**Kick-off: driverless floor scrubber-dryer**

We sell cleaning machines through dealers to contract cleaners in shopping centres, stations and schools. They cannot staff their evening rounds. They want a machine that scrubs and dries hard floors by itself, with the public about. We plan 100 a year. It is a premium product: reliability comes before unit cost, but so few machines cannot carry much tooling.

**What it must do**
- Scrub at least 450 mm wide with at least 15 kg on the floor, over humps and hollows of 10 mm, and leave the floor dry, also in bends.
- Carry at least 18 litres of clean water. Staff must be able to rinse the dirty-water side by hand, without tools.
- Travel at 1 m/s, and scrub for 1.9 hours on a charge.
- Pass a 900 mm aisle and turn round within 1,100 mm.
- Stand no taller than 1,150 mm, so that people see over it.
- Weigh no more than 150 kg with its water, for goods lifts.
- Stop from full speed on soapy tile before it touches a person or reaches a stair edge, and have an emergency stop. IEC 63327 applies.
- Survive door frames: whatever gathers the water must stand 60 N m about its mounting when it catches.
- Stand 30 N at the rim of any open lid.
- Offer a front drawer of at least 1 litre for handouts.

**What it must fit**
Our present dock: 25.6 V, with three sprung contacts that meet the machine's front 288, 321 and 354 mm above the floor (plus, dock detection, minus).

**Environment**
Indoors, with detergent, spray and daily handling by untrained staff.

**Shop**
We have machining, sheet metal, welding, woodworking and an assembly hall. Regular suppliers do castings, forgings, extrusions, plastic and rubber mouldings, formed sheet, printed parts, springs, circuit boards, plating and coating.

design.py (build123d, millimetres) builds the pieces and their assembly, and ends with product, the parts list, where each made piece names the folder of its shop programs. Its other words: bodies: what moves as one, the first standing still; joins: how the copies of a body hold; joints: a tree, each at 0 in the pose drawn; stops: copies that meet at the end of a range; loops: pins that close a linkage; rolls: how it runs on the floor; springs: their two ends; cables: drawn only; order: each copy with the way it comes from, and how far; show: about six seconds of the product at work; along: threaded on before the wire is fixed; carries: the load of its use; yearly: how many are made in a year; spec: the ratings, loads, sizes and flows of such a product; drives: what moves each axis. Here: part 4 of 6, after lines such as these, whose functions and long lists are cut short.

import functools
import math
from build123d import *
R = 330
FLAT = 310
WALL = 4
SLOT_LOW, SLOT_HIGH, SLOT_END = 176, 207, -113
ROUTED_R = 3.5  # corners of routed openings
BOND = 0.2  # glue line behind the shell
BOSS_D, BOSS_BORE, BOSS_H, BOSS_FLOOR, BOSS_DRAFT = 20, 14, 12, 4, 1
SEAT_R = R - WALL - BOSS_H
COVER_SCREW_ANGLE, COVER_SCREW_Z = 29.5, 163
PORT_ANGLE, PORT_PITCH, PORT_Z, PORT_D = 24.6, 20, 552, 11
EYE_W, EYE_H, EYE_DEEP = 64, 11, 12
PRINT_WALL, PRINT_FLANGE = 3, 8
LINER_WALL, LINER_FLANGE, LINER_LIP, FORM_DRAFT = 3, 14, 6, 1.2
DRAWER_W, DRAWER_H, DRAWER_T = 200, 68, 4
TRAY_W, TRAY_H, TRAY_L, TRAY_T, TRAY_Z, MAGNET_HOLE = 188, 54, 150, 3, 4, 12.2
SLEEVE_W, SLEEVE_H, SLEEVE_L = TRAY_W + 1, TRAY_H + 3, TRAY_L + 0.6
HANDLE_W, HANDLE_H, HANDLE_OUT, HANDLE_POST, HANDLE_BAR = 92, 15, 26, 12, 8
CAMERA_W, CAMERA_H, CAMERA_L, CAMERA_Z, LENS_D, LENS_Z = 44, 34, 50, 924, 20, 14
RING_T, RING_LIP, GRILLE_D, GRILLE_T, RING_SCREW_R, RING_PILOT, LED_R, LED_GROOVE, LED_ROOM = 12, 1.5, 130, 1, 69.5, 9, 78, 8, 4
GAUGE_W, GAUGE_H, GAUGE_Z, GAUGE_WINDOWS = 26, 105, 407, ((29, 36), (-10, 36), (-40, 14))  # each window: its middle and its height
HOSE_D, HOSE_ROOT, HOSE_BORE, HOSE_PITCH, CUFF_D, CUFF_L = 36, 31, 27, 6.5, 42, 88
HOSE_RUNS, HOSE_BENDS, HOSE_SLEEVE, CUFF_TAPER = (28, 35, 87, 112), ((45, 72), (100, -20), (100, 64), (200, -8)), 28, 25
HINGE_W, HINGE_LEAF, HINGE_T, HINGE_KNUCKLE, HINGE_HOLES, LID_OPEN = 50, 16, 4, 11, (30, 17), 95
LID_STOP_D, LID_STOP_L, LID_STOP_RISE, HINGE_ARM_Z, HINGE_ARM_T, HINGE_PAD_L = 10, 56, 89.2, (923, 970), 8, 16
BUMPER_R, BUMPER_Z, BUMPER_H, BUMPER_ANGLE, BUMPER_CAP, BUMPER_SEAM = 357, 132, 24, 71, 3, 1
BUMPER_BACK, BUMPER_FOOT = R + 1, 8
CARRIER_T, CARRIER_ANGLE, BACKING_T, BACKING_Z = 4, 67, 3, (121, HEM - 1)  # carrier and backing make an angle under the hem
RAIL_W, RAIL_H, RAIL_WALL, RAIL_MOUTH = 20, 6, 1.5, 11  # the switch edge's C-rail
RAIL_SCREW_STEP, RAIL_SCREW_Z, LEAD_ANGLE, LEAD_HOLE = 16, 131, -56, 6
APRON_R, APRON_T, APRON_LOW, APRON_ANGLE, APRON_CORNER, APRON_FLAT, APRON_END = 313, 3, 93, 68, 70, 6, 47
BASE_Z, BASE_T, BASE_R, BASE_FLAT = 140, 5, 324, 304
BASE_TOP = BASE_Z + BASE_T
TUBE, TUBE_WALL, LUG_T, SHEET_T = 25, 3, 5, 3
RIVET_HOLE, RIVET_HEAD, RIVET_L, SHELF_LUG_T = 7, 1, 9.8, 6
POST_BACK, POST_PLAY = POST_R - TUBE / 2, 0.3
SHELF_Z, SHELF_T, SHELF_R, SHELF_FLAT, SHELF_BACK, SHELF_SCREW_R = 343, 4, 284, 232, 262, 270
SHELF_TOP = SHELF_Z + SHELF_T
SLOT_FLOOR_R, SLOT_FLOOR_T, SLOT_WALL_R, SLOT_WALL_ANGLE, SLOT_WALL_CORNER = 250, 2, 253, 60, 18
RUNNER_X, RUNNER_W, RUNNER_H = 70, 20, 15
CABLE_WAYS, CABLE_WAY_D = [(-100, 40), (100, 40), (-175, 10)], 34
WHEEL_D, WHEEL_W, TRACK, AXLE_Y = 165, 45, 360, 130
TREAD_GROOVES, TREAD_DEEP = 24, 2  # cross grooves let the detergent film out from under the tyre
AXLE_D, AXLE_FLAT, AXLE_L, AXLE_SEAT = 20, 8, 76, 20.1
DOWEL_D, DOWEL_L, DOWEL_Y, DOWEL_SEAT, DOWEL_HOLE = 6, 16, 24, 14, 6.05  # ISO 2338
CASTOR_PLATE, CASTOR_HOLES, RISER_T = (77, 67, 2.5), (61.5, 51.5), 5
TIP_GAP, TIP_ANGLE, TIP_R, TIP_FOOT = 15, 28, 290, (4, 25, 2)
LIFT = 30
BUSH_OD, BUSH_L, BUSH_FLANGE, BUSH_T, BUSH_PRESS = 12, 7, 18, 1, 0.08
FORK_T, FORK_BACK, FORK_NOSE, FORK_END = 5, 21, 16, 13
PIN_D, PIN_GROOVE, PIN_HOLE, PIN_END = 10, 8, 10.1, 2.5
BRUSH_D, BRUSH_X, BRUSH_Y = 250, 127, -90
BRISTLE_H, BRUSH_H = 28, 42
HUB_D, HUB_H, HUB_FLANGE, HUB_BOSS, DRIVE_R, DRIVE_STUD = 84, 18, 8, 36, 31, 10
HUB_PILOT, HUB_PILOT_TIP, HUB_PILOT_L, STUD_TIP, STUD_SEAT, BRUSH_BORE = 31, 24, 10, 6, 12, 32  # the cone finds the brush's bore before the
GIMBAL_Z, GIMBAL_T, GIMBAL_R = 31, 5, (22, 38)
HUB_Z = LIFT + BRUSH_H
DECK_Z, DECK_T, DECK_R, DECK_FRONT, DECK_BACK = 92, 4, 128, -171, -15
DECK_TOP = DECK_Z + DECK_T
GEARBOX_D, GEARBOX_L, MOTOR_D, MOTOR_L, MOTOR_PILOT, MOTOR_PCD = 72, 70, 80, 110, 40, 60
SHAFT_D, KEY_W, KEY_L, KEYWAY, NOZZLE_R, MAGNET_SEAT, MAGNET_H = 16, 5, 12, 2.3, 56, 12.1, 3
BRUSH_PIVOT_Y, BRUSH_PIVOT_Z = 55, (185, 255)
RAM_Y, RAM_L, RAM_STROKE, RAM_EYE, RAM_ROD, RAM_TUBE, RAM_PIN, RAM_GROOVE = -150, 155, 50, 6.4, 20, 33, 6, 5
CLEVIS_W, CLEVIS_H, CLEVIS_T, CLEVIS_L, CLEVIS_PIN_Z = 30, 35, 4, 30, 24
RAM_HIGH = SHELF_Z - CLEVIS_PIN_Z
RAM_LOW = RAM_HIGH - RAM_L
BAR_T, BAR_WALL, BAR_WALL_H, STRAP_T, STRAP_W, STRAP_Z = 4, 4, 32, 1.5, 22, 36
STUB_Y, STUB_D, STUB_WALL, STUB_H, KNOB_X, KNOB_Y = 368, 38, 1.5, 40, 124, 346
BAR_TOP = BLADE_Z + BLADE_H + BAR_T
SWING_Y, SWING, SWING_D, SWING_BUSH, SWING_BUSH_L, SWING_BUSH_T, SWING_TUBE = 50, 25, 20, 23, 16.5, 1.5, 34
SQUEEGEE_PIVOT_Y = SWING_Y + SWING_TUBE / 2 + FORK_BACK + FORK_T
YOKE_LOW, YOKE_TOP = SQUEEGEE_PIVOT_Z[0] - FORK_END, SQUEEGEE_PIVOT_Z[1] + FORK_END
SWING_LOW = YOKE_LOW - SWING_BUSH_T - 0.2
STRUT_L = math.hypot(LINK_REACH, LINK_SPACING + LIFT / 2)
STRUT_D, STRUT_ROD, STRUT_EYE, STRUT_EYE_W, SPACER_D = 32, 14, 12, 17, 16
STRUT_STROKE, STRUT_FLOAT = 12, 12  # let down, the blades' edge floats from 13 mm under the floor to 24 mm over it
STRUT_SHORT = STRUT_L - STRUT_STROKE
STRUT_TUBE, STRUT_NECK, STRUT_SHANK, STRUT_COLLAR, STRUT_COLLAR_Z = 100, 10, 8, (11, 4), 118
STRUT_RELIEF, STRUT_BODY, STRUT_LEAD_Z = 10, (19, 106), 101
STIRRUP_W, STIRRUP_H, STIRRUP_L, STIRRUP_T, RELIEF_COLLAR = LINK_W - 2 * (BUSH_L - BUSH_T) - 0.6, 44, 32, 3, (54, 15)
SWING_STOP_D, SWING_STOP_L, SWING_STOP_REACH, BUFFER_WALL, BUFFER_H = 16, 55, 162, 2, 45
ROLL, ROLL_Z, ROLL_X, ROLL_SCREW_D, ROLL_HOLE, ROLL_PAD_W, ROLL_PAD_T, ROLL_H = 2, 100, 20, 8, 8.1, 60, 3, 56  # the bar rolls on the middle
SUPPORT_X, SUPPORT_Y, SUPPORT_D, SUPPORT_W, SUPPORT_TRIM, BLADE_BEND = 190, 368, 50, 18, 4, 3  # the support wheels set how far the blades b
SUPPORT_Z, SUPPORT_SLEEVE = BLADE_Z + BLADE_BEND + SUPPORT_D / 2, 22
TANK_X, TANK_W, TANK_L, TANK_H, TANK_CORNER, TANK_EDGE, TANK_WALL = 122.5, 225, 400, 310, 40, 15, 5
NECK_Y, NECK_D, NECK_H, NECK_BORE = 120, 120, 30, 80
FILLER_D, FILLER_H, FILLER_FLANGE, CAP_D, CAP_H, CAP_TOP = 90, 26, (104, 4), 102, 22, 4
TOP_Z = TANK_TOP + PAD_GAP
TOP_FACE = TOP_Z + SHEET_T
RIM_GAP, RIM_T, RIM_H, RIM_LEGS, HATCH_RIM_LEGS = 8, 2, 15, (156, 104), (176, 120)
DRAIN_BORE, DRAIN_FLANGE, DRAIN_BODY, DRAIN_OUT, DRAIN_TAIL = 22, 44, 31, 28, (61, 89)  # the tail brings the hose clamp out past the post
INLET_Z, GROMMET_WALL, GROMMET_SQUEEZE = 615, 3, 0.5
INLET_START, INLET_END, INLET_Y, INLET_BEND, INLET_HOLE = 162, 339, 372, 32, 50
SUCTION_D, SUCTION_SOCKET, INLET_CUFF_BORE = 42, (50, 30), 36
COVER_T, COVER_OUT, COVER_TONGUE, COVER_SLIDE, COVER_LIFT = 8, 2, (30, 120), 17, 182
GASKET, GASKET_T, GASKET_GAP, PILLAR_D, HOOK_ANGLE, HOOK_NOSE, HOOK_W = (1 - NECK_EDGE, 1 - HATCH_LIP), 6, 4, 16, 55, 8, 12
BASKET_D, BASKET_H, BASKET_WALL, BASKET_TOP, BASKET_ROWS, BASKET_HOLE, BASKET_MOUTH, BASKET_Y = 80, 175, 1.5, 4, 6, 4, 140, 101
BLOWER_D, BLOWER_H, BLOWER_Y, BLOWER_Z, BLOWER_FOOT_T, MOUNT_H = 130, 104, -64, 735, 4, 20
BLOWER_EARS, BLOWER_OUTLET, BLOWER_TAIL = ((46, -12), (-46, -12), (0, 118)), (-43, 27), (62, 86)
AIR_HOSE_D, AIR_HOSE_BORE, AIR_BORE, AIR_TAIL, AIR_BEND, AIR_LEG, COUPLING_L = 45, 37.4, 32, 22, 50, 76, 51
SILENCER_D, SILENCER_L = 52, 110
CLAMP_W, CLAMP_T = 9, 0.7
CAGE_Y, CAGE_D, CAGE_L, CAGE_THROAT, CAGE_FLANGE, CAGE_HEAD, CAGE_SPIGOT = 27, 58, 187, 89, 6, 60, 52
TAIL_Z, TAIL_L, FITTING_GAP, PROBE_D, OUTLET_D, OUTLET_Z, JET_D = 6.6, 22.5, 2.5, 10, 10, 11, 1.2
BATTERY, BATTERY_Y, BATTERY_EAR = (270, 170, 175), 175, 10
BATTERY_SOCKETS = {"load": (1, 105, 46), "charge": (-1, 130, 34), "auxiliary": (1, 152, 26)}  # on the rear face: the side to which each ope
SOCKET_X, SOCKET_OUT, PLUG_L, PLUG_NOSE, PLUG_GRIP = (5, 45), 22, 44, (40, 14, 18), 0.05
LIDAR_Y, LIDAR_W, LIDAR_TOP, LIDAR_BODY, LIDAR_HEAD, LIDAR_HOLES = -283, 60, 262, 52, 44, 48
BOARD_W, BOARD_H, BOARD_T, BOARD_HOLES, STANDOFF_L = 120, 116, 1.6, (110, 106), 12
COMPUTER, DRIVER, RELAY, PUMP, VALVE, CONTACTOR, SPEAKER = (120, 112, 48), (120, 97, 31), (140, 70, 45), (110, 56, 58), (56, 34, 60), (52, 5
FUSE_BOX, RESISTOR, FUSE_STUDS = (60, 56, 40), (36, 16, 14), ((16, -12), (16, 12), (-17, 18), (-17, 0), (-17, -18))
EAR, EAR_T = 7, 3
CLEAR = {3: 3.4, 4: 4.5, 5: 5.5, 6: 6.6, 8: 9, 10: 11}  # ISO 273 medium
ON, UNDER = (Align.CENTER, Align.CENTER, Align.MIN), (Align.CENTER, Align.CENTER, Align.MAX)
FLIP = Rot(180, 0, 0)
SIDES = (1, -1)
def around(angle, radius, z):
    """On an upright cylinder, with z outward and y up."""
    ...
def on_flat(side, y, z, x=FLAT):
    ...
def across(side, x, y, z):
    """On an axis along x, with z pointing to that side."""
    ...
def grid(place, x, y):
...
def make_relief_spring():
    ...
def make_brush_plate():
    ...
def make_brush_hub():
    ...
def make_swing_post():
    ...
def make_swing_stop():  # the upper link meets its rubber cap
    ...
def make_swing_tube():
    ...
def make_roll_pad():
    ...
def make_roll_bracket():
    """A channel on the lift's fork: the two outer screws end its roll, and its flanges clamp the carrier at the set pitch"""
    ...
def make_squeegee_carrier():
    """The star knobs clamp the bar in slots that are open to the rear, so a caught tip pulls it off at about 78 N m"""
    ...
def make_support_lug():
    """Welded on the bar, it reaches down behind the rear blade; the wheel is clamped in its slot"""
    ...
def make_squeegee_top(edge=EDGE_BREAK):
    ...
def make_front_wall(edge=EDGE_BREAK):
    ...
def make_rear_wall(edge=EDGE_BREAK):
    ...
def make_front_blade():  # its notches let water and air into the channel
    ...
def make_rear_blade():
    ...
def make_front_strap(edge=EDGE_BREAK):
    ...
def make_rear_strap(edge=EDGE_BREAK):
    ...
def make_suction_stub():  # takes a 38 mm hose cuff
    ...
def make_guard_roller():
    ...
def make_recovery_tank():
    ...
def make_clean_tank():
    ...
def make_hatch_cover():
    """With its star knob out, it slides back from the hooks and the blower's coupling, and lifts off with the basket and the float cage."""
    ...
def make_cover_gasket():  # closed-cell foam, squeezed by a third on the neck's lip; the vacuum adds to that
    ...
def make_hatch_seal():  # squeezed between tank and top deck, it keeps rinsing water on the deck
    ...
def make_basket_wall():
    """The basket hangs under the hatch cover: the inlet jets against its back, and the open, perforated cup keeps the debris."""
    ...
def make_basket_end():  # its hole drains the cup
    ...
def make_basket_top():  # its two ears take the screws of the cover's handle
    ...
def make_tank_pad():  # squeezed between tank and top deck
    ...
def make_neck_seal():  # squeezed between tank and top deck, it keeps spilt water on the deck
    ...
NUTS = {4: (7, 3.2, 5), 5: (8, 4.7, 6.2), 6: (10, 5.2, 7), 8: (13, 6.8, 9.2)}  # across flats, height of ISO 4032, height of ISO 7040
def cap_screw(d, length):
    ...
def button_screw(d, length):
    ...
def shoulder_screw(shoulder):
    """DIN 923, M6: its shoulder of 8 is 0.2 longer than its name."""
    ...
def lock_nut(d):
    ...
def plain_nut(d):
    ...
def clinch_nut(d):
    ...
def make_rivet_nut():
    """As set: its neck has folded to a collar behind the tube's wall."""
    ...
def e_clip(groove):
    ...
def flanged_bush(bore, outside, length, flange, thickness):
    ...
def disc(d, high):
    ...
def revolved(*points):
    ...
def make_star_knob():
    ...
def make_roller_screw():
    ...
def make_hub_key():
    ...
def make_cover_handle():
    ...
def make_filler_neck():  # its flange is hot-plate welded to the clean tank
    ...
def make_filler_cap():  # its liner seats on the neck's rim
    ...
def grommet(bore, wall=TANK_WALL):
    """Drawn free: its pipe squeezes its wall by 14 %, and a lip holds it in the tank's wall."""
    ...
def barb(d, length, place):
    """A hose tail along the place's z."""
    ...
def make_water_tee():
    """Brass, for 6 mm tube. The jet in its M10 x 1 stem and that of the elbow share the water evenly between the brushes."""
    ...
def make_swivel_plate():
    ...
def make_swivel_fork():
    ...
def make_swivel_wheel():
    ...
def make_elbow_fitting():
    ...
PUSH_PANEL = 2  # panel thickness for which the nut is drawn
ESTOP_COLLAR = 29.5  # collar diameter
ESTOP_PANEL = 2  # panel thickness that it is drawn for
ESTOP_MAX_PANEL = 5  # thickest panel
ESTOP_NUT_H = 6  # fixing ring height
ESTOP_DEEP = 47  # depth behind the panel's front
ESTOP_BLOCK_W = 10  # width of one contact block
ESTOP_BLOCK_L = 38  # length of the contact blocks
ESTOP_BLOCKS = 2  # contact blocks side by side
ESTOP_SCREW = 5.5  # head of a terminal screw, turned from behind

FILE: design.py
def make_estop_contacts():
    top = -ESTOP_MAX_PANEL - ESTOP_NUT_H - 2
    with BuildPart() as contacts:
        with Locations((0, 0, top - 3)):
            Box(ESTOP_COLLAR, ESTOP_COLLAR, 6)  # coupling on the body's end
        fillet(contacts.edges().filter_by(Axis.Z), 2)
        with Locations((0, 0, (top - 6 - ESTOP_DEEP) / 2)):
            with GridLocations(ESTOP_BLOCK_W, 0, ESTOP_BLOCKS, 1):
                Box(ESTOP_BLOCK_W - 0.3, ESTOP_BLOCK_L, ESTOP_DEEP + top - 6)
        with GridLocations(ESTOP_BLOCK_W, ESTOP_BLOCK_L, ESTOP_BLOCKS, 2):
            with Locations((0, 0, 8 - ESTOP_DEEP)):
                Box(4.5, 12, 4.5, mode=Mode.SUBTRACT)  # the wire goes in at the block's end
        with GridLocations(ESTOP_BLOCK_W, ESTOP_BLOCK_L - 10, ESTOP_BLOCKS, 2):
            with Locations((0, 0, -ESTOP_DEEP)):
                Cylinder(ESTOP_SCREW / 2 + 0.5, 6, mode=Mode.SUBTRACT)
            with Locations((0, 0, 2.2 - ESTOP_DEEP)):
                Cylinder(ESTOP_SCREW / 2, 2.4)  # terminal screw, sunk
            with Locations((0, 0, 1 - ESTOP_DEEP)):
                Box(ESTOP_SCREW, 1, 1.6, mode=Mode.SUBTRACT)
    return contacts.part


# ---------------------------------------------------------------- Bought units
def make_wheel_stator():
    with BuildPart() as stator:
        add(turned((4, -AXLE_L), (AXLE_D / 2, -AXLE_L), (AXLE_D / 2, -12), (56, -12), (56, 12), (0, 12), (0, 8 - AXLE_L), (4, 8 - AXLE_L)))
        add(room((AXLE_FLAT, AXLE_D), z=(-AXLE_L, -WHEEL_W / 2 - 3)), mode=Mode.SUBTRACT)
    return stator.part


def make_wheel_rotor():
    side, bore = WHEEL_W / 2, AXLE_D / 2 + 0.05
    with BuildPart() as rotor:
        add(turned((bore, -side), (24, -side), (30, 4 - side), (62, 4 - side), (64, 1 - side), (68, 1 - side), (68, side - 1), (64, side - 1), (62, side - 4), (30, side - 4), (24, side), (0, side),
                   (0, 12.2), (56.5, 12.2), (56.5, -12.2), (bore, -12.2)))
    return rotor.part


def make_tyre():
    root = WHEEL_D / 2 - TREAD_DEEP
    with BuildPart() as tyre:
        Cylinder(WHEEL_D / 2, WHEEL_W)
        fillet(tyre.edges().filter_by(GeomType.CIRCLE), 7)
        Cylinder(68, WHEEL_W, mode=Mode.SUBTRACT)
        add([turned((root, z - 1), (WHEEL_D, z - 1), (WHEEL_D, z + 1), (root, z + 1)) for z in (-7, 7)], mode=Mode.SUBTRACT)
        for s in SIDES:
            with Locations(circle(Pos(0, 0, s * (7 + WHEEL_W / 4)), WHEEL_D / 2, TREAD_GROOVES, s * 90 / TREAD_GROOVES)):
                Box(2 * TREAD_DEEP - 0.4, 3, WHEEL_W / 2, mode=Mode.SUBTRACT)
    return tyre.part


def make_brush_motor():
    with BuildPart() as motor:
        top = GEARBOX_L + MOTOR_L
        add(turned((10.05, -3), (MOTOR_PILOT / 2, -3), (MOTOR_PILOT / 2, 0), (GEARBOX_D / 2, 0), (GEARBOX_D / 2, GEARBOX_L), (MOTOR_D / 2, GEARBOX_L), (MOTOR_D / 2, top - 4), (MOTOR_D / 2 - 4, top),
                   (7, top), (7, top + 8), (0, top + 8), (0, 30.1), (13.1, 30.1), (13.1, 23.9), (10.05, 23.9)))
        add(drills(circle(FLIP, MOTOR_PCD / 2, 4, 45), 5, 11, 0), mode=Mode.SUBTRACT)
    return motor.part


def make_brush_shaft():
    seat, out = HUB_Z + HUB_H - DECK_TOP, HUB_Z + 1 - DECK_TOP
    with BuildPart() as shaft:
        add(turned((3, out), (SHAFT_D / 2 - 0.5, out), (SHAFT_D / 2 - 0.01, out + 0.5), (SHAFT_D / 2 - 0.01, seat), (10, seat), (10, 24), (13, 24), (13, 30), (0, 30), (0, out + 16), (3, out + 16)))
        add(Pos(0, 0, HUB_Z - DECK_TOP) * make_hub_key(), mode=Mode.SUBTRACT)
    return shaft.part


def make_brush_back():
    with BuildPart() as back:
        add(turned((20, BRISTLE_H), (BRUSH_D / 2 - 4, BRISTLE_H), (BRUSH_D / 2 - 4, BRUSH_H - 6), (NOZZLE_R + 16, BRUSH_H), (NOZZLE_R + 14, BRUSH_H + 6), (NOZZLE_R + 11, BRUSH_H + 6), (NOZZLE_R + 10, BRUSH_H - 8),
                   (NOZZLE_R - 10, BRUSH_H - 8), (NOZZLE_R - 11, GIMBAL_Z), (20, GIMBAL_Z)))
        add(drills(circle(Pos(0, 0, BRISTLE_H), NOZZLE_R, 12), 8), mode=Mode.SUBTRACT)
    return back.part


def make_brush_gimbal():  # a rubber ring on which the disc tilts to lie flat on the floor
    return sleeve(2 * GIMBAL_R[1], 2 * GIMBAL_R[0], GIMBAL_T, 0)


def make_brush_centre():
    high = BRUSH_H - GIMBAL_Z - GIMBAL_T
    with BuildPart() as centre:
        add(turned((BRUSH_BORE / 2, -high), (HUB_D / 2, -high), (HUB_D / 2, 0), (BRUSH_BORE / 2 + 2, 0), (BRUSH_BORE / 2, -2)))
        with PolarLocations(DRIVE_R, 3):
            add(turned((0, 0), (DRIVE_STUD / 2, 0), (DRIVE_STUD / 2, HUB_FLANGE / 2), (STUD_TIP / 2, HUB_FLANGE), (0, HUB_FLANGE)))
    return centre.part


def make_bristles():
    with BuildPart() as bristles:
        add(turned((NOZZLE_R + 12, 0), (BRUSH_D / 2 - 12, 0), (BRUSH_D / 2 - 14, BRISTLE_H), (NOZZLE_R + 14, BRISTLE_H)))
        with PolarLocations(BRUSH_D / 2 - 9, 54):
            Box(18, 11, BRISTLE_H, align=ON)
        add(turned((0, 0), (BRUSH_D / 2, 0), (BRUSH_D / 2 - 5, BRISTLE_H), (0, BRISTLE_H)), mode=Mode.INTERSECT)
    return bristles.part


def make_ram_housing():  # its rear pin lies along x, and the rod leaves toward -z
    with BuildPart() as housing:
        with BuildSketch(Plane.XY.offset(-14)):
            with Locations((0, -19)):
                SlotCenterToCenter(38, 44, rotation=90)
        extrude(amount=-30)
        add(Pos(0, -38, -44) * turned((0, 0), (17, 0), (17, -55), (14, -58), (0, -58)))
        add(turned((0, -44), (RAM_TUBE / 2, -44), (RAM_TUBE / 2, 31 - RAM_L), (18, 31 - RAM_L), (18, 17 - RAM_L), (0, 17 - RAM_L)))
        Box(RAM_ROD, RAM_ROD, 14, align=UNDER)
        add(drills([across(1, 0, 0, 0)], RAM_ROD, RAM_ROD / 2) + drills([Pos(0, -44, -14)], 10, 0, 8))
        add(drills([across(1, 0, 0, 0)], RAM_EYE) + drills([Pos(0, 0, -44)], RAM_ROD + 0.2, RAM_L, 0), mode=Mode.SUBTRACT)
    return housing.part


def make_ram_rod():
    with BuildPart() as rod:
        add(turned((0, -44), (RAM_ROD / 2, -44), (RAM_ROD / 2, -RAM_L - 8), (RAM_ROD / 2 - 2, -RAM_L - 10), (0, -RAM_L - 10)))
        add(drills([across(1, 0, 0, -RAM_L)], RAM_EYE), mode=Mode.SUBTRACT)
    return rod.part


def make_strut_housing():  # its rear eye is a slot, whose ends are the stops of the relief
    (low, high), body, bore = STRUT_BODY, STRUT_D / 2, STRUT_ROD / 2 + 0.05
    with BuildPart() as housing:
        add(turned((0, low), (body - 2, low), (body, low + 2), (body, high), (11, high + 4), (11, STRUT_SHORT - 16), (bore, STRUT_SHORT - 16), (bore, STRUT_TUBE), (0, STRUT_TUBE)))
        with BuildSketch(Plane.YZ):
            Circle(PIN_D)
            Rectangle(2 * PIN_D, low, align=(Align.CENTER, Align.MIN))
            with Locations((0, STRUT_RELIEF / 2)):
                SlotOverall(STRUT_RELIEF + PIN_D, PIN_HOLE, rotation=90, mode=Mode.SUBTRACT)
        extrude(amount=STRUT_EYE / 2, both=True)
    return housing.part


def make_relief_collar():  # slit, and drawn shut on the strut by its own screw; its place sets the spring's preload
    outside, width = RELIEF_COLLAR
    with BuildPart() as collar:
        add(sleeve(outside, STRUT_D, width))
        add(room((-0.8, 0.8), (0, outside), (0, width)), mode=Mode.SUBTRACT)
        screw = across(1, 7, (outside + STRUT_D) / 4 - 0.5, width / 2)
        add(drills([screw], 9, 0, outside), mode=Mode.SUBTRACT)
        add(screw * cap_screw(5, 16))
    return collar.part


def make_strut_rod():  # it only pushes: its eye slides out of it, so the lowered squeegee runs on its own wheels
    low, tip, bore, chamber = STRUT_TUBE + STRUT_STROKE, STRUT_L - STRUT_NECK, STRUT_SHANK / 2 + 0.05, STRUT_COLLAR[0] / 2 + 0.05
    stop = STRUT_COLLAR_Z + STRUT_COLLAR[1] + STRUT_FLOAT
    return revolved((0, low), (STRUT_ROD / 2, low), (STRUT_ROD / 2, tip), (bore, tip), (bore, stop), (chamber, stop), (chamber, STRUT_COLLAR_Z - 0.5), (0, STRUT_COLLAR_Z - 0.5))


def make_strut_eye():
    tip, collar, top = STRUT_L - STRUT_NECK, STRUT_COLLAR[0] / 2, STRUT_COLLAR_Z + STRUT_COLLAR[1]
    with BuildPart() as eye:
        add(turned((0, STRUT_COLLAR_Z), (collar, STRUT_COLLAR_Z), (collar, top), (STRUT_SHANK / 2, top), (STRUT_SHANK / 2, tip), (collar, tip), (collar, STRUT_L - 6), (0, STRUT_L - 6)))
        add(drills([across(1, 0, 0, STRUT_L)], STRUT_EYE_W, STRUT_EYE / 2))
        add(drills([across(1, 0, 0, STRUT_L)], PIN_HOLE, STRUT_EYE), mode=Mode.SUBTRACT)
    return eye.part


def make_support_wheel():
    with BuildPart() as wheel:
        with Locations((0, 0, 1)):
            Cylinder(SUPPORT_D / 2, SUPPORT_W, align=ON)
        fillet(wheel.edges().filter_by(GeomType.CIRCLE), 4)
        with Locations((0, 0, 0.2)):
            Cylinder(9, SUPPORT_SLEEVE - 2.4, align=ON)
        Hole(12.2 / 2)
    return wheel.part


def make_support_sleeve():
    return revolved((3.1, 0), (6, 0), (6, SUPPORT_SLEEVE - 2), (8, SUPPORT_SLEEVE - 2), (8, SUPPORT_SLEEVE), (3.1, SUPPORT_SLEEVE))


def make_swing_buffer():  # it is 3 % under the size of its bar
    bore, outside = 0.97 * SWING_STOP_D / 2, SWING_STOP_D / 2 + BUFFER_WALL
    return revolved((0, 0), (bore, 0), (bore, -BUFFER_H), (outside, -BUFFER_H), (outside, BUFFER_WALL), (0, BUFFER_WALL))


def make_tip_foot():
    floor, deep, wall = TIP_FOOT
    with BuildPart() as foot:
        with BuildSketch(Plane.XY.offset(-floor)):
            RectangleRounded(TUBE + 2 * wall, TUBE + 2 * wall, TUBE_WALL + 1 + wall)
        extrude(amount=floor + deep)
        chamfer(foot.edges().group_by(Axis.Z)[0], 2)
        with BuildSketch():
            RectangleRounded(TUBE, TUBE, TUBE_WALL + 1)
        extrude(amount=deep, mode=Mode.SUBTRACT)
    return foot.part


def make_cable_bushing():
    hole = CABLE_WAY_D / 2
    return revolved((hole - 3, 2), (hole + 2, 2), (hole + 2, 0), (hole, 0), (hole, -BASE_T), (hole + 0.5, -BASE_T), (hole - 1, -BASE_T - 3), (hole - 3, -BASE_T - 3))


def make_blower_mount():
    return revolved((0, -8), (3, -8), (3, 0), (10, 0), (10, MOUNT_H), (3, MOUNT_H), (3, MOUNT_H - 7), (0, MOUNT_H - 7))


def radial(angle):
    """An upright plane through the body's axis, with x outward."""
    return Plane(Rot(0, 0, angle - 90) * Rot(90, 0, 0))


def rail_section():
    with BuildSketch() as section:
        with Locations((BUMPER_BACK + RAIL_H / 2, BUMPER_Z)):
            Rectangle(RAIL_H, RAIL_W)
            Rectangle(RAIL_H - 2 * RAIL_WALL, RAIL_W - 2 * RAIL_WALL, mode=Mode.SUBTRACT)
            Rectangle(RAIL_H, RAIL_MOUTH, align=(Align.MIN, Align.CENTER), mode=Mode.SUBTRACT)
    return section.face()


def make_bumper_rail():  # it comes rolled and drilled
    with BuildPart() as rail:
        revolve(radial(-CARRIER_ANGLE) * rail_section(), Axis.Z, 2 * CARRIER_ANGLE)
        add(drills(RAIL_SCREWS, CLEAR[4]) + drills([BUMPER_LEAD], LEAD_HOLE, 30), mode=Mode.SUBTRACT)
    return rail.part


def make_bumper():
    with BuildPart() as bumper:
        with BuildSketch(radial(-BUMPER_ANGLE)) as section:
            with Locations((BUMPER_BACK, BUMPER_Z)):
                Rectangle(BUMPER_R - BUMPER_BACK, BUMPER_H, align=(Align.MIN, Align.CENTER))
            fillet(section.vertices().group_by(Axis.X)[-1], BUMPER_H / 2 - 1)
        revolve(axis=Axis.Z, revolution_arc=2 * BUMPER_ANGLE)
        fillet([e for f in bumper.faces().filter_by(GeomType.PLANE) if abs(f.normal_at().Z) < 0.1 for e in f.edges() if math.hypot(e.center().X, e.center().Y) > R + 2], 6)
        for s in SIDES:  # the seam of each end cap
            with BuildSketch(radial(s * (BUMPER_ANGLE - BUMPER_CAP))):
                with Locations((R, BUMPER_Z)):
                    Rectangle(BUMPER_H + 6, BUMPER_H + 6, align=(Align.MIN, Align.CENTER))
                offset(section.sketch_local, amount=-BUMPER_SEAM, mode=Mode.SUBTRACT)
            extrude(amount=BUMPER_SEAM / 2, both=True, mode=Mode.SUBTRACT)
        with BuildSketch(radial(BUMPER_CAP - BUMPER_ANGLE)):  # the crease between its foot and its nose
            with Locations([(BUMPER_BACK + BUMPER_FOOT, BUMPER_Z + s * BUMPER_H / 2) for s in SIDES]):
                RegularPolygon(0.8 * BUMPER_SEAM, 4)
        revolve(axis=Axis.Z, revolution_arc=2 * (BUMPER_ANGLE - BUMPER_CAP), mode=Mode.SUBTRACT)
        with BuildSketch(radial(-CARRIER_ANGLE - 0.2)):  # its two feet clip behind the rail's lips, on either side of the screw heads
            add(rail_section())
            with Locations((BUMPER_BACK, RAIL_SCREW_Z)):
                Rectangle(RAIL_H - 2, 8, align=(Align.MIN, Align.CENTER))
        revolve(axis=Axis.Z, revolution_arc=2 * (CARRIER_ANGLE + 0.2), mode=Mode.SUBTRACT)
    return bumper.part


def make_battery():
    with BuildPart() as battery:
        Box(*BATTERY, align=ON)
        fillet(battery.edges().filter_by(Axis.Z), 8)
        with GridLocations(*BATTERY_HOLES, 2, 2):
            Box(RUNNER_W + 4, 2 * BATTERY_EAR, EAR_T, align=ON)
            Hole(CLEAR[6] / 2)
        with BuildSketch():  # the front ears slide under two shoulder screws, so the pack comes out to the rear
            with Locations([(s * RUNNER_X, -BATTERY_HOLES[1] / 2 - BATTERY_EAR) for s in SIDES]):
                SlotCenterToCenter(2 * BATTERY_EAR, ROLL_SCREW_D + 0.5, rotation=90)
        extrude(amount=EAR_T, mode=Mode.SUBTRACT)
        for name, (side, z, width) in BATTERY_SOCKETS.items():  # keyed
            with Locations(SOCKETS[name]):
                Box(width, SOCKET_OUT, SOCKET_X[1] - SOCKET_X[0], align=UNDER)
        with Locations(SOCKETS["load"]):
            Box(*PLUG_NOSE, align=UNDER, mode=Mode.SUBTRACT)
    return battery.part


def make_service_plug():  # pulled by its handle, it parts both poles of the drive rail from the battery
    width = BATTERY_SOCKETS["load"][2]
    with BuildPart() as plug:
        Box(width, SOCKET_OUT - 2, PLUG_L, align=ON)
        Box(PLUG_NOSE[0] + PLUG_GRIP, PLUG_NOSE[1] + PLUG_GRIP, PLUG_NOSE[2], align=UNDER)  # its sprung contacts grip the socket
        chamfer(plug.edges().group_by(Axis.Z)[0], 1)
        with BuildSketch(Plane.XY.offset(8)):
            with Locations((0, SOCKET_OUT - 1)):
                RectangleRounded(width, 32, 4)
                RectangleRounded(width - 8, 22, 2, mode=Mode.SUBTRACT)
        extrude(amount=8)
    return plug.part


def make_lidar():
    with BuildPart() as lidar:
        Box(LIDAR_W, LIDAR_W, LIDAR_BODY, align=UNDER)
        fillet(lidar.edges().filter_by(Axis.Z), 5)
        add(turned((0, -LIDAR_BODY), (27, -LIDAR_BODY), (25, -LIDAR_BODY - 12), (17, -LIDAR_BODY - 22), (15, -LIDAR_BODY - LIDAR_HEAD), (0, -LIDAR_BODY - LIDAR_HEAD)))
        add(drills([across(-1, LIDAR_W / 2, 0, -20)], 12, 0, 10))
        add(drills(grid(Pos(0, 0, 0), LIDAR_HOLES, LIDAR_HOLES), 4, 8, 0), mode=Mode.SUBTRACT)
    return lidar.part


def make_depth_camera():
    with BuildPart() as camera:
        with BuildSketch():
            RectangleRounded(EYE_W, EYE_H, 2)
        extrude(amount=-EYE_DEEP)
        with Locations([(x, 0) for x in (-24, -4, 10, 24)]):
            Hole(3, 0.4)
    return camera.part


def make_top_camera():
    with BuildPart() as camera:
        add(room((-13, 13), (-11, 15), (-PRINT_WALL - 30, -PRINT_WALL)))
        add(turned((0, -PRINT_WALL), (LENS_D / 2, -PRINT_WALL), (LENS_D / 2, 7), (6, 7), (6, 4), (0, 4)))
    return camera.part


def make_range_sensor():
    with BuildPart() as sensor:
        Box(2 * PORT_PITCH, 20, 10, align=UNDER)
        with GridLocations(PORT_PITCH, 0, 2, 1):
            Cylinder(PORT_D / 2 - 0.4, 3.5, align=ON)
    return sensor.part


def make_presence_sensor():
    with BuildPart() as sensor:
        Box(56, 18, 8, align=UNDER)
    return sensor.part


def make_level_indicator():
    with BuildPart() as indicator:
        with BuildSketch(Plane.XY.offset(-WALL - BOND)):
            RectangleRounded(GAUGE_W + 10, GAUGE_H + 10, 4)
        extrude(amount=-10)
        with BuildSketch(Plane.XY.offset(-WALL - BOND)):
            RectangleRounded(GAUGE_W - 0.6, GAUGE_H - 0.6, ROUTED_R)
        extrude(amount=WALL - 1)
        for middle, high in GAUGE_WINDOWS:
            with Locations((0, middle, -1 - BOND)):
                Box(GAUGE_W - 8, high, 1, mode=Mode.SUBTRACT)
    return indicator.part


def hinge_leaf(k, knuckles):
    """One half of the friction hinge"""
    leaf, axis = HINGE.inverse() * HINGE_LEAVES[k], HINGE_KNUCKLE / 2 + 1
    with BuildPart() as half:
        with Locations(leaf):
            Box(HINGE_W, HINGE_LEAF, HINGE_T, align=ON)
        for x, length in knuckles:
            add(drills([across(1, x, 0, axis)], HINGE_KNUCKLE, length / 2))
            with Locations((x, SIDES[k] * 6, 1)):
                Box(length, 9, HINGE_T, align=ON)
        add(drills([leaf * Pos(s * HINGE_HOLES[0] / 2, 0, 0) for s in SIDES], CLEAR[4]), mode=Mode.SUBTRACT)
        add(drills([across(1, 0, 0, axis)], 5.1 if k else 5, HINGE_W / 2), mode=Mode.SUBTRACT if k else Mode.ADD)
    return half.part


def make_drain_elbow():  # its flange is hot-plate welded to the tank, and its tail has two barbs
    tail, (first, last), seat = across(1, 0, 0, DRAIN_OUT), DRAIN_TAIL, HOSE_BORE / 2
    with BuildPart() as elbow:
        add(turned((0, 0), (DRAIN_FLANGE / 2, 0), (DRAIN_FLANGE / 2, 4), (DRAIN_BODY / 2, 6), (DRAIN_BODY / 2, DRAIN_OUT + 16), (0, DRAIN_OUT + 16)))
        add(tail * turned((0, 0), (seat, 0), (seat, last - 12), (seat + 0.8, last - 12), (seat, last - 6), (seat + 0.8, last - 6), (seat - 0.5, last), (0, last)))
        add(drills([tail], DRAIN_BORE - 1, 0, last + 1) + drills([FLIP], DRAIN_BORE, DRAIN_OUT + 12, 1), mode=Mode.SUBTRACT)
    return elbow.part


def make_drain_hose():
    """Corrugated, with a plain sleeve at its foot, and a cuff with a plug at its head. Let down, all of it lies under the tank's sump."""
    ribs = int((HOSE_L - HOSE_SLEEVE - 2) / HOSE_PITCH)
    outside = [(0, HOSE_D), (HOSE_SLEEVE, HOSE_D)]
    outside += [(HOSE_SLEEVE + 2 + (k + part) * HOSE_PITCH, d) for k in range(ribs) for part, d in ((0, HOSE_ROOT), (0.3, HOSE_ROOT), (0.45, HOSE_D), (0.85, HOSE_D))]
    outside += [(HOSE_L, HOSE_ROOT), (HOSE_L + 3, HOSE_D), (HOSE_L + CUFF_TAPER, CUFF_D), (HOSE_L + CUFF_L - 14, CUFF_D), (HOSE_L + CUFF_L - 13, CUFF_D + 2), (HOSE_L + CUFF_L - 2, CUFF_D + 2),
                (HOSE_L + CUFF_L, CUFF_D - 2)]
    inside = [(0, HOSE_BORE)] + [(along, HOSE_BORE) for along in range(HOSE_RUNS[0], int(HOSE_L), 10)] + [(HOSE_L + CUFF_L - 14, HOSE_BORE)]
    skin, bore = (Solid.make_loft([Wire.make_circle(d / 2, Plane(hose_place(along))) for along, d in rings], ruled=True) for rings in (outside, inside))
    with BuildPart() as hose:
        add(skin)
        add(bore, mode=Mode.SUBTRACT)
    return hose.part

def make_float_cage():
    """Its ball shuts the throat before the water reaches the inlet pipe, and a foam filter lies under the twist-off lid of its head.
    It stands in a grommet in the hatch cover, and its spigot plugs into the blower's coupling as the cover slides home"""
    body, inside, tail = CAGE_D / 2, CAGE_D / 2 - 3, STUB_D / 2
    spigot = Pos(0, 0, BLOWER_Z - FLOAT_CAGE.position.Z) * Rot(90, 0, 0)
    with BuildPart() as cage:
        add(turned((0, -CAGE_L), (body - 1, -CAGE_L), (body - 1, -17), (body, -13), (body, GROMMET_WALL), (body + 6, GROMMET_WALL), (body + 6, CAGE_FLANGE), (body, CAGE_FLANGE),
                   (body, CAGE_HEAD - 4), (body + 1.5, CAGE_HEAD - 4), (body + 1.5, CAGE_HEAD), (0, CAGE_HEAD)))
        add(spigot * turned((0, 0), (tail, 0), (tail, CAGE_SPIGOT - 4), (tail - 1.5, CAGE_SPIGOT), (0, CAGE_SPIGOT)))
        add(turned((0, CAGE_HEAD - 3), (inside, CAGE_HEAD - 3), (inside, 8 - CAGE_THROAT), (17, -CAGE_THROAT), (inside, -8 - CAGE_THROAT), (inside, 2 - CAGE_L), (0, 2 - CAGE_L)), mode=Mode.SUBTRACT)
        add(drills([spigot], AIR_BORE, 0, CAGE_SPIGOT), mode=Mode.SUBTRACT)
        with Locations((0, 0, 22.5 - CAGE_L)):
            Sphere(21)
        with Locations(circle(Pos(0, 0, 48 - CAGE_L), 27, 5)):
            Box(11, 24, 72, mode=Mode.SUBTRACT)
    return cage.part


def make_blower():  # it lies on its side; z runs from its inlet to its motor, and y is up
    outlet, foot = across(1, 0, *BLOWER_OUTLET), TOP_FACE + MOUNT_H - BLOWER_Z
    with BuildPart() as blower:
        add(turned((0, -AIR_TAIL), (STUB_D / 2, -AIR_TAIL), (STUB_D / 2, 0), (BLOWER_D / 2 - 2, 0), (BLOWER_D / 2, 2), (BLOWER_D / 2, 52), (48, 60), (48, BLOWER_H - 4), (44, BLOWER_H), (0, BLOWER_H)))
        add(drills([outlet], STUB_D, 0, BLOWER_TAIL[1]))
        with BuildSketch(Plane.XZ.offset(-foot)):
            for x, along in BLOWER_EARS:
                with Locations((x, along - math.copysign(15, along))):
                    SlotCenterToCenter(30, 20, rotation=90)
                with Locations((x, along)):
                    Circle(CLEAR[6] / 2, mode=Mode.SUBTRACT)
        extrude(amount=-BLOWER_FOOT_T)
        add(turned((0, -AIR_TAIL), (AIR_BORE / 2, -AIR_TAIL), (AIR_BORE / 2, 8), (BLOWER_D / 2 - 4, 8), (BLOWER_D / 2 - 4, 46), (0, 46)), mode=Mode.SUBTRACT)
        add(drills([outlet], AIR_BORE, 0, BLOWER_TAIL[1] + 1), mode=Mode.SUBTRACT)
    return blower.part


def air_elbow(bend, first, second, bore=AIR_HOSE_BORE):
    """A moulded right-angle elbow for 38 mm spigots, with its legs along -x and -y."""
    with BuildPart() as elbow:
        with BuildLine():
            way = FilletPolyline((-first, 0), (0, 0), (0, -second), radius=bend)
        with BuildSketch(Plane(way @ 0, z_dir=way % 0)):
            Circle(AIR_HOSE_D / 2)
            Circle(bore / 2, mode=Mode.SUBTRACT)
        sweep()
        chamfer([face.inner_wires()[0].edge() for face in elbow.faces().filter_by(GeomType.PLANE)], 1.5)
    return elbow.part


def make_exhaust_elbow():
    return air_elbow(AIR_BEND, AIR_LEG, AIR_LEG)


def make_inlet_cuff():  # it grips the pipe by 5 % of stretch, and the suction hose screws into its socket
    outside, length = SUCTION_SOCKET
    with BuildPart() as cuff:
        add(air_elbow(INLET_BEND, INLET_BEND + 3, INLET_Y - INLET_END + AIR_TAIL, INLET_CUFF_BORE))
        add(across(-1, INLET_BEND + 1, 0, 0) * sleeve(outside, SUCTION_D, length, 0))
    return cuff.part


def make_blower_coupling():  # it stays clamped on the blower; its fold lets the blower shake, and its flared mouth finds the float cage's spigot
    bore, outside, fold = AIR_HOSE_BORE / 2, AIR_HOSE_D / 2, AIR_TAIL + 7.5
    return revolved((bore, 0), (outside, 0), (outside, fold - 7), (outside + 4, fold - 2), (outside + 4, fold + 2), (outside, fold + 7), (outside, COUPLING_L - 4), (outside + 1.5, COUPLING_L),
                    (bore + 3, COUPLING_L), (bore, COUPLING_L - 3), (bore, fold + 7), (outside + 1.5, fold), (bore, fold - 7))


def make_silencer():  # the exhaust pipe slides into a grommet in its head
    bore, tail, body, socket = AIR_BORE / 2, STUB_D / 2, SILENCER_D / 2, STUB_D / 2 + GROMMET_WALL
    return revolved((bore, -AIR_TAIL), (tail - 1, -AIR_TAIL), (tail, 1 - AIR_TAIL), (tail, 0), (body, 0), (body, SILENCER_L), (socket, SILENCER_L), (socket, SILENCER_L - TANK_WALL),
                    (body - 2, SILENCER_L - TANK_WALL), (body - 2, SILENCER_L - AIR_TAIL - 5), (bore, SILENCER_L - AIR_TAIL - 5))


def eared(size):
    """A unit's foot, with a screw hole in the ear at each end."""
    with BuildPart() as foot:
        with BuildSketch():
            RectangleRounded(size[0], size[1], 3)
            SlotCenterToCenter(size[0] + 2 * EAR, 2 * EAR)
            with Locations(spots(ear_places(size))):
                Circle(CLEAR[4] / 2, mode=Mode.SUBTRACT)
        extrude(amount=EAR_T)
    return foot.part


def cased_unit(size, sockets, fins=0):
    """A box on its foot, with keyed sockets sunk in its lid."""
    with BuildPart() as unit:
        add(eared(size))
        with BuildSketch():
            RectangleRounded(size[0], size[1], 3)
        extrude(amount=size[2])
        with Locations((0, 0, size[2])):
            if fins:
                with GridLocations(size[0] / (fins + 1), 0, fins, 1):
                    Box(3, size[1] - 50, 10, mode=Mode.SUBTRACT)
            with Locations(sockets):
                Box(12, 10, 4, mode=Mode.SUBTRACT)
    return unit.part


def socket_row(count, y):
    return [((k - (count - 1) / 2) * 18, y) for k in range(count)]


def make_computer():
    return cased_unit(COMPUTER, socket_row(6, 45) + socket_row(6, -45), 14)


def make_wheel_driver():
    return cased_unit(DRIVER, socket_row(4, 38) + socket_row(4, -38), 14)


def make_safety_relay():
    return cased_unit(RELAY, socket_row(7, 22) + socket_row(7, -22))


def make_speaker():
    with BuildPart() as speaker:
        add(cased_unit(SPEAKER, [(-20, 0)]))
        add(Pos(0, SPEAKER[1] / 2, SPEAKER[2] / 2) * Rot(-90, 0, 0) * turned((0, -8), (6, -8), (19, 0), (0, 0)), mode=Mode.SUBTRACT)
    return speaker.part


def make_contactor():
    with BuildPart() as contactor:
        add(eared(CONTACTOR))
        Cylinder(CONTACTOR[0] / 2 - 1, CONTACTOR[2], align=ON)
        with GridLocations(26, 0, 2, 1):
            Cylinder(6, CONTACTOR[2] + 12, align=ON)
    return contactor.part


def make_fuse_box():
    return cased_unit(FUSE_BOX, FUSE_STUDS)


def make_precharge_resistor():
    return cased_unit(RESISTOR, [(-10, 0), (10, 0)])


def make_water_pump():
    length, width, high = PUMP
    with BuildPart() as pump:
        add(eared(PUMP))
        add(drills([across(-1, 0, 0, high / 2 - 4)], high - 10, 15, length / 2))
        add(room((15, length / 2), (-width / 2, width / 2), (0, high)))
        add([barb(6, 16, Pos(35, s * 14, high)) for s in SIDES])
    return pump.part


def make_water_valve():
    length, width, high = VALVE
    with BuildPart() as valve:
        add(eared(VALVE))
        Box(length, width - 6, 26, align=ON)
        with Locations((-12, 0, 0)):
            Box(28, 28, high - 14, align=ON)  # coil
        with Locations((15, 0, 0)):
            Cylinder(11, high - 14, align=ON)  # strainer
        add([barb(6, 16, Pos(x, 0, high - 14)) for x in (-18, 15)])
    return valve.part


def each(places, piece):
    return [place * piece for place in places]


HERE = Pos(0, 0, 0)
CAMERA_LENS = CAMERA * Pos(0, 0, LENS_Z) * Rot(90, 0, 0)
HANDLE = DRAWER * Pos(0, -DRAWER_T, (DRAWER_H - HANDLE_H) / 2 - 3)
DRAWER_MAGNETS = [DRAWER * Pos(0, y, TRAY_Z + TRAY_H / 2) * Rot(-90, 0, 0) for y in (TRAY_L, LINER_WALL + SLEEVE_L)]
CATCH_BOSS = CATCH * Pos(0, 0, BOSS_H - BOND) * FLIP
GRILLES = shifted(RINGS, -RING_LIP - GRILLE_T)
AIR_CLAMPS = [BLOWER * Pos(0, 0, -AIR_TAIL / 2), BLOWER_EXIT * Pos(0, 0, AIR_TAIL / 2 + 2) * Rot(0, 0, -45) * Rot(0, 180, 0),
              *[EXHAUST_JOINER * Pos(0, 0, s * AIR_TAIL / 2) for s in SIDES], EXHAUST_PIPE * Pos(0, 0, EXHAUST_PIPE_L - AIR_TAIL / 2) * FLIP]
DRAIN_CLAMP = HOSE_START * Pos(0, 0, HOSE_SLEEVE - CLAMP_W - 2) * Rot(0, 0, 90) * Rot(0, 180, 0)  # its screw faces the front, between the post and the side panel
SUPPORT_LUGS = [on_flat(1, SUPPORT_Y, SUPPORT_Z, x) for x in (SUPPORT_X - FORK_T, -SUPPORT_X)]
STUD_WASHERS = shifted(STUDS, WALL + 0.1)
STUD_NUTS = shifted(STUD_WASHERS, 2)
TERMINALS = shifted(STUD_NUTS[1::2], NUTS[5][1])
STOP_NUT = STOP * Pos(0, 0, ESTOP_PANEL - WALL - 0.17)
BUTTON_NUTS = shifted(BUTTONS[:1], PUSH_PANEL - WALL) + shifted(BUTTONS[1:], PUSH_PANEL - WALL - 0.07)
HUB_WASHERS = [axis * Pos(0, 0, HUB_Z - HUB_PILOT_L) * FLIP for axis in BRUSH_AXES]
SWING_WASHER = Pos(0, SWING_Y, SWING_LOW) * FLIP
FRAME_SCREWS = TOP_SCREWS + RACK_SCREWS + BRACKET_SCREWS
BATTERY_STUDS, BATTERY_SCREWS = ([BATTERY_PLACE * Pos(s * RUNNER_X, way * BATTERY_HOLES[1] / 2, z) for s in SIDES] for way, z in ((-1, 0), (1, EAR_T)))
BRACKET_BOLTS = SHELF_SCREWS + BATTERY_SCREWS + PITCH_SCREWS
RIVET_NUTS = shifted(POST_BOSSES, -RIVET_HEAD)
UNIT_NUTS = behind(PANEL_UNIT_SCREWS + DECK_UNIT_SCREWS, EAR_T + SHEET_T)
FRAME_NUTS = behind(RACK_SCREWS[:2], SHEET_T + SHELF_T) + behind(RACK_SCREWS[2:], 2 * SHEET_T) + behind(DOME_BOSSES[:2], SHEET_T)
BAND_NUTS, MOUNT_NUTS = behind(BAND_HOLES, APRON_T + 0.03), behind(BLOWER_FEET, MOUNT_H + SHEET_T)
STANDOFFS = shifted(BOARD_SCREWS, -BOARD_T - STANDOFF_L)

if __name__ == "__main__":
    assembly = Compound(children=[
        # Frame
        Pos(0, 0, BASE_Z) * make_base_plate(),  # Base plate-1
        HERE * make_apron(),  # Apron-1
        Pos(0, 0, BACKING_Z[0]) * make_bumper_carrier(),  # Bumper carrier-1
        HERE * make_bumper_backing(),  # Bumper backing-1
        CASTOR * make_castor_riser(),  # Castor riser-1
        *each(POSTS, make_post()),  # Post
        *each(POST_CAPS, make_post_cap()),  # Post cap
        *each([Rot(0, 0, a) * Pos(0, -POST_BACK, SHELF_Z - SHELF_LUG_T) for a in POST_ANGLES], make_shelf_lug()),  # Shelf lug
        *each(SIDE_LUGS, make_side_lug()),  # Side lug
        *each([around(s * COVER_SCREW_ANGLE, SEAT_R - LUG_T, BASE_TOP) for s in SIDES], make_cover_lug()),  # Cover lug
        *each([on_flat(s, 0, BASE_TOP, FLAT - WALL - BOSS_H - LUG_T) for s in SIDES], make_side_bracket()),  # Side bracket
        *each([Pos(0, 0, SLOT_LOW - SLOT_FLOOR_T / 2) * Rot(0, turn, 0) for turn in (0, 180)], make_slot_floor()),  # Slot floor
        HERE * make_slot_wall(),  # Slot wall-1
        *each(DROP_BRACKETS, make_sensor_bracket()),  # Sensor bracket
        *each(ARCHES, make_wheel_arch()),  # Wheel arch
        *each(ARCH_CHEEKS, make_arch_cheek()),  # Arch cheek
        *each([BATTERY_PLACE * Pos(s * RUNNER_X, 0, 0) for s in SIDES], make_battery_runner()),  # Battery runner
        Pos(0, BRUSH_PIVOT_Y, BASE_TOP) * make_frame_tower(),  # Frame tower-1
        Pos(0, 0, SHELF_Z) * make_shelf(),  # Shelf-1
        *each(WEDGES, make_tank_wedge()),  # Tank wedge
        Pos(0, 0, TOP_Z) * make_top_deck(),  # Top deck-1
        Pos(0, 0, TOP_FACE) * make_mast(),  # Mast-1
        HERE * make_hinge_arm(),  # Hinge arm-1
        LID_STOP * Pos(0, 0, -LID_STOP_L / 2) * make_lid_stop(),  # Lid stop-1
        Pos(-TANK_X, NECK_Y, TOP_FACE + RIM_H / 2) * Rot(0, 180, 0) * make_spill_rim(),  # Spill rim-1
        HATCH * Pos(0, 0, TOP_FACE + RIM_H / 2) * make_hatch_rim(),  # Hatch rim-1
        *each(COVER_HOOKS, make_cover_hook()),  # Cover hook
        HATCH * Pos(0, COVER_TONGUE[1], TOP_FACE) * make_cover_pillar(),  # Cover pillar-1
        PIPE_CLAMP * Rot(90, 0, 0) * make_pipe_saddle(),  # Pipe saddle-1
        HERE * make_electronics_panel(),  # Electronics panel-1
        HERE * make_lidar_bracket(),  # Lidar bracket-1
        *each(SWING_STOPS, make_swing_stop()),  # Swing stop
        *each(TIP_LEGS, make_tip_leg()),  # Tip leg
        *each(TIP_LEGS, make_tip_foot()),  # Tip foot
        *each([Pos(*way, BASE_TOP) for way in CABLE_WAYS], make_cable_bushing()),  # Cable bushing
        *each(RIVET_NUTS, make_rivet_nut()),  # Rivet nut
        *each(FRAME_NUTS, clinch_nut(5)),  # Frame nut
        *each(FRAME_SCREWS, cap_screw(5, 10)),  # Frame screw
        *each(BRACKET_BOLTS, cap_screw(6, 10)),  # Bracket screw
        # Running gear
        *each(BLOCKS, make_wheel_block()),  # Wheel block
        *each(shifted(BLOCKS, -AXLE_FLAT), make_wheel_cap()),  # Wheel cap
        *each(DOWELS, disc(DOWEL_D, DOWEL_L)),  # Block dowel
        *each(BLOCK_SCREWS, cap_screw(8, 20)),  # Block screw
        *each(CAP_SCREWS, cap_screw(8, 30)),  # Wheel cap screw
        *each(WHEELS, make_wheel_stator()),  # Wheel stator
        *each(WHEELS, make_wheel_rotor()),  # Wheel rotor
        *each(WHEELS, make_tyre()),  # Tyre
        CASTOR * make_swivel_plate(),  # Castor plate-1
        CASTOR * Rot(0, 0, -90) * make_swivel_fork(),  # Castor fork-1
        CASTOR * Rot(0, 0, -90) * make_swivel_wheel(),  # Castor wheel-1
        *each(CASTOR_SCREWS, button_screw(8, 20)),  # Castor screw
        *each(behind(CASTOR_SCREWS, CASTOR_PLATE[2] + RISER_T), plain_nut(8)),  # Castor nut
        # Links of both lifts
        *each(LINKS, make_lift_link()),  # Lift link
        *each(BUSHES, flanged_bush(PIN_D, BUSH_OD, BUSH_L, BUSH_FLANGE, BUSH_T)),  # Link bush
        *each([across(1, 0, *pivot) for pivot in PIVOTS], make_link_pin()),  # Link pin
        *each(PIN_CLIPS, e_clip(PIN_GROOVE)),  # Link clip
        # Brush deck
        Pos(0, 0, DECK_Z) * make_brush_plate(),  # Brush plate-1
        Pos(0, DECK_PIVOT_Y, DECK_TOP) * Rot(0, 0, 180) * make_deck_tower(),  # Deck tower-1
        CLEVIS * make_ram_clevis(),  # Ram clevis-1
        SLIDER * make_ram_slider(),  # Ram slider-1
        SPRING * make_spring_guide(),  # Spring guide-1
        SPRING * make_brush_spring(),  # Brush spring-1
        CLEVIS * Pos(0, 0, CLEVIS_T) * cap_screw(6, 16),  # Clevis screw-1
        Pos(0, RAM_Y, SHELF_TOP) * lock_nut(6),  # Clevis nut-1
        across(1, 0, RAM_Y, RAM_LOW) * make_slide_pin(),  # Slide pin-1
        across(1, 0, RAM_Y, RAM_HIGH) * make_ram_pin(),  # Ram pin-1
        *each(RAM_CLIPS, e_clip(RAM_GROOVE)),  # Ram clip
        Pos(0, RAM_Y, RAM_HIGH) * make_ram_housing(),  # Ram housing-1
        Pos(0, RAM_Y, RAM_HIGH) * make_ram_rod(),  # Ram rod-1
        *each(shifted(BRUSH_AXES, DECK_TOP), make_brush_motor()),  # Brush motor
        *each(shifted(BRUSH_AXES, DECK_TOP), make_brush_shaft()),  # Brush shaft
        *each(MOTOR_SCREWS, cap_screw(5, 12)),  # Motor screw
        *each(shifted(BRUSH_AXES, HUB_Z), make_hub_key()),  # Hub key
        *each(shifted(BRUSH_AXES, HUB_Z), make_brush_hub()),  # Brush hub
        *each(HUB_MAGNETS + DRAWER_MAGNETS, disc(12, 3)),  # Magnet
        *each(HUB_WASHERS, sleeve(24, 6.4, 2, 0)),  # Hub washer
        *each(shifted(HUB_WASHERS, 2), cap_screw(6, 25)),  # Hub screw
        *each(shifted(BRUSH_AXES, HUB_Z), make_brush_centre()),  # Brush centre
        *each(shifted(BRUSH_AXES, LIFT + GIMBAL_Z), make_brush_gimbal()),  # Brush gimbal
        *each(shifted(BRUSH_AXES, LIFT), make_brush_back()),  # Brush back
        *each(shifted(BRUSH_AXES, LIFT), make_bristles()),  # Bristles
        NOZZLES[0] * Rot(0, 0, 180) * make_elbow_fitting(),  # Water elbow-1
        NOZZLES[1] * make_water_tee(),  # Water tee-1
        # Squeegee
        Pos(0, SWING_Y, SWING_LOW) * make_swing_post(),  # Swing post-1
        Pos(0, SWING_Y, BASE_TOP) * cap_screw(10, 20),  # Post screw-1
        SWING_WASHER * sleeve(30, 8.4, 2.5, 0),  # Swing washer-1
        SWING_WASHER * Pos(0, 0, 2.5) * button_screw(8, 16),  # Swing screw-1
        *each(shifted(SWING_STOPS, SWING_STOP_L), make_swing_buffer()),  # Swing buffer
        Pos(0, SWING_Y, YOKE_LOW) * make_swing_tube(),  # Swing tube-1
        *each(SWING_BUSHES, flanged_bush(SWING_D, SWING_BUSH, SWING_BUSH_L, 30, SWING_BUSH_T)),  # Swing bush
        *each([Pos(0, SQUEEGEE_PIVOT_Y, YOKE_LOW) * Rot(0, 0, 180), Pos(0, CARRIER_PIVOT_Y, YOKE_LOW + LIFT / 2)], make_squeegee_fork()),  # Squeegee fork
        STRUT * make_strut_housing(),  # Strut housing-1
        STRUT * make_strut_rod(),  # Strut rod-1
        STRUT * make_strut_eye(),  # Strut eye-1

        *each(SPACERS, make_strut_spacer()),  # Strut spacer
        STRUT * make_strut_stirrup(),  # Strut stirrup-1
        RELIEF_SEATS[0] * make_relief_spring(),  # Relief spring-1
        RELIEF_SEATS[1] * make_relief_collar(),  # Relief collar-1
        ROLL_AXIS * make_roll_pad(),  # Roll pad-1
        HERE * make_roll_bracket(),  # Roll bracket-1
        *each(ROLL_SCREWS, shoulder_screw(8)),  # Roll screw
        Pos(0, 0, BAR_TOP) * make_squeegee_carrier(),  # Squeegee carrier-1
        Pos(0, 0, BAR_TOP - BAR_T) * make_squeegee_top(),  # Squeegee top-1
        SQUEEGEE * make_front_wall(),  # Front wall-1
        SQUEEGEE * make_rear_wall(),  # Rear wall-1
        SQUEEGEE * make_front_blade(),  # Front blade-1
        SQUEEGEE * make_rear_blade(),  # Rear blade-1
        SQUEEGEE * make_front_strap(),  # Front strap-1
        SQUEEGEE * make_rear_strap(),  # Rear strap-1
        Pos(0, STUB_Y, BAR_TOP) * make_suction_stub(),  # Suction stub-1
        *each([SQUEEGEE * p for p in shifted(STRAP_HOLES, STRAP_T)], button_screw(4, 10)),  # Strap screw
        *each(shifted(ROLLERS, 0.1), make_guard_roller()),  # Guard roller
        *each(ROLLERS, make_roller_screw()),  # Roller screw
        *each(behind(ROLLERS, BAR_T), lock_nut(6)),  # Roller nut
        *each(SUPPORT_LUGS, make_support_lug()),  # Support lug
        *each(SUPPORTS, make_support_sleeve()),  # Support sleeve
        *each(SUPPORTS, make_support_wheel()),  # Support wheel
        *each(shifted(SUPPORTS, SUPPORT_SLEEVE), cap_screw(6, 35)),  # Support screw
        *each(behind(SUPPORTS, FORK_T), lock_nut(6)),  # Support nut
        *each(KNOBS + [COVER_KNOB], make_star_knob()),  # Star knob
        *each(behind(KNOBS, FORK_T + BAR_T), plain_nut(6)),  # Knob nut
        # Tanks, suction and water
        TANKS[0] * make_recovery_tank(),  # Recovery tank-1
        TANKS[1] * make_clean_tank(),  # Clean tank-1
        *each(PADS, make_tank_pad()),  # Tank pad
        FILLER * make_filler_neck(),  # Filler neck-1
        FILLER * Pos(0, 0, FILLER_H) * make_filler_cap(),  # Filler cap-1
        Pos(-TANK_X, NECK_Y, FOAM_Z) * make_neck_seal(),  # Neck seal-1
        HATCH * Pos(0, 0, FOAM_Z) * make_hatch_seal(),  # Hatch seal-1
        COVER * make_hatch_cover(),  # Hatch cover-1
        COVER * Pos(0, 0, -GASKET_T) * make_cover_gasket(),  # Cover gasket-1
        BASKET * Pos(0, 0, COVER_T) * make_cover_handle(),  # Cover handle-1
        BASKET * make_basket_wall(),  # Basket wall-1
        BASKET * Pos(0, 0, -BASKET_H) * make_basket_end(),  # Basket end-1
        BASKET * make_basket_top(),  # Basket top-1
        *each(BASKET_SCREWS, cap_screw(5, 20)),  # Basket screw
        *each(PROBES, grommet(PROBE_D)),  # Probe grommet
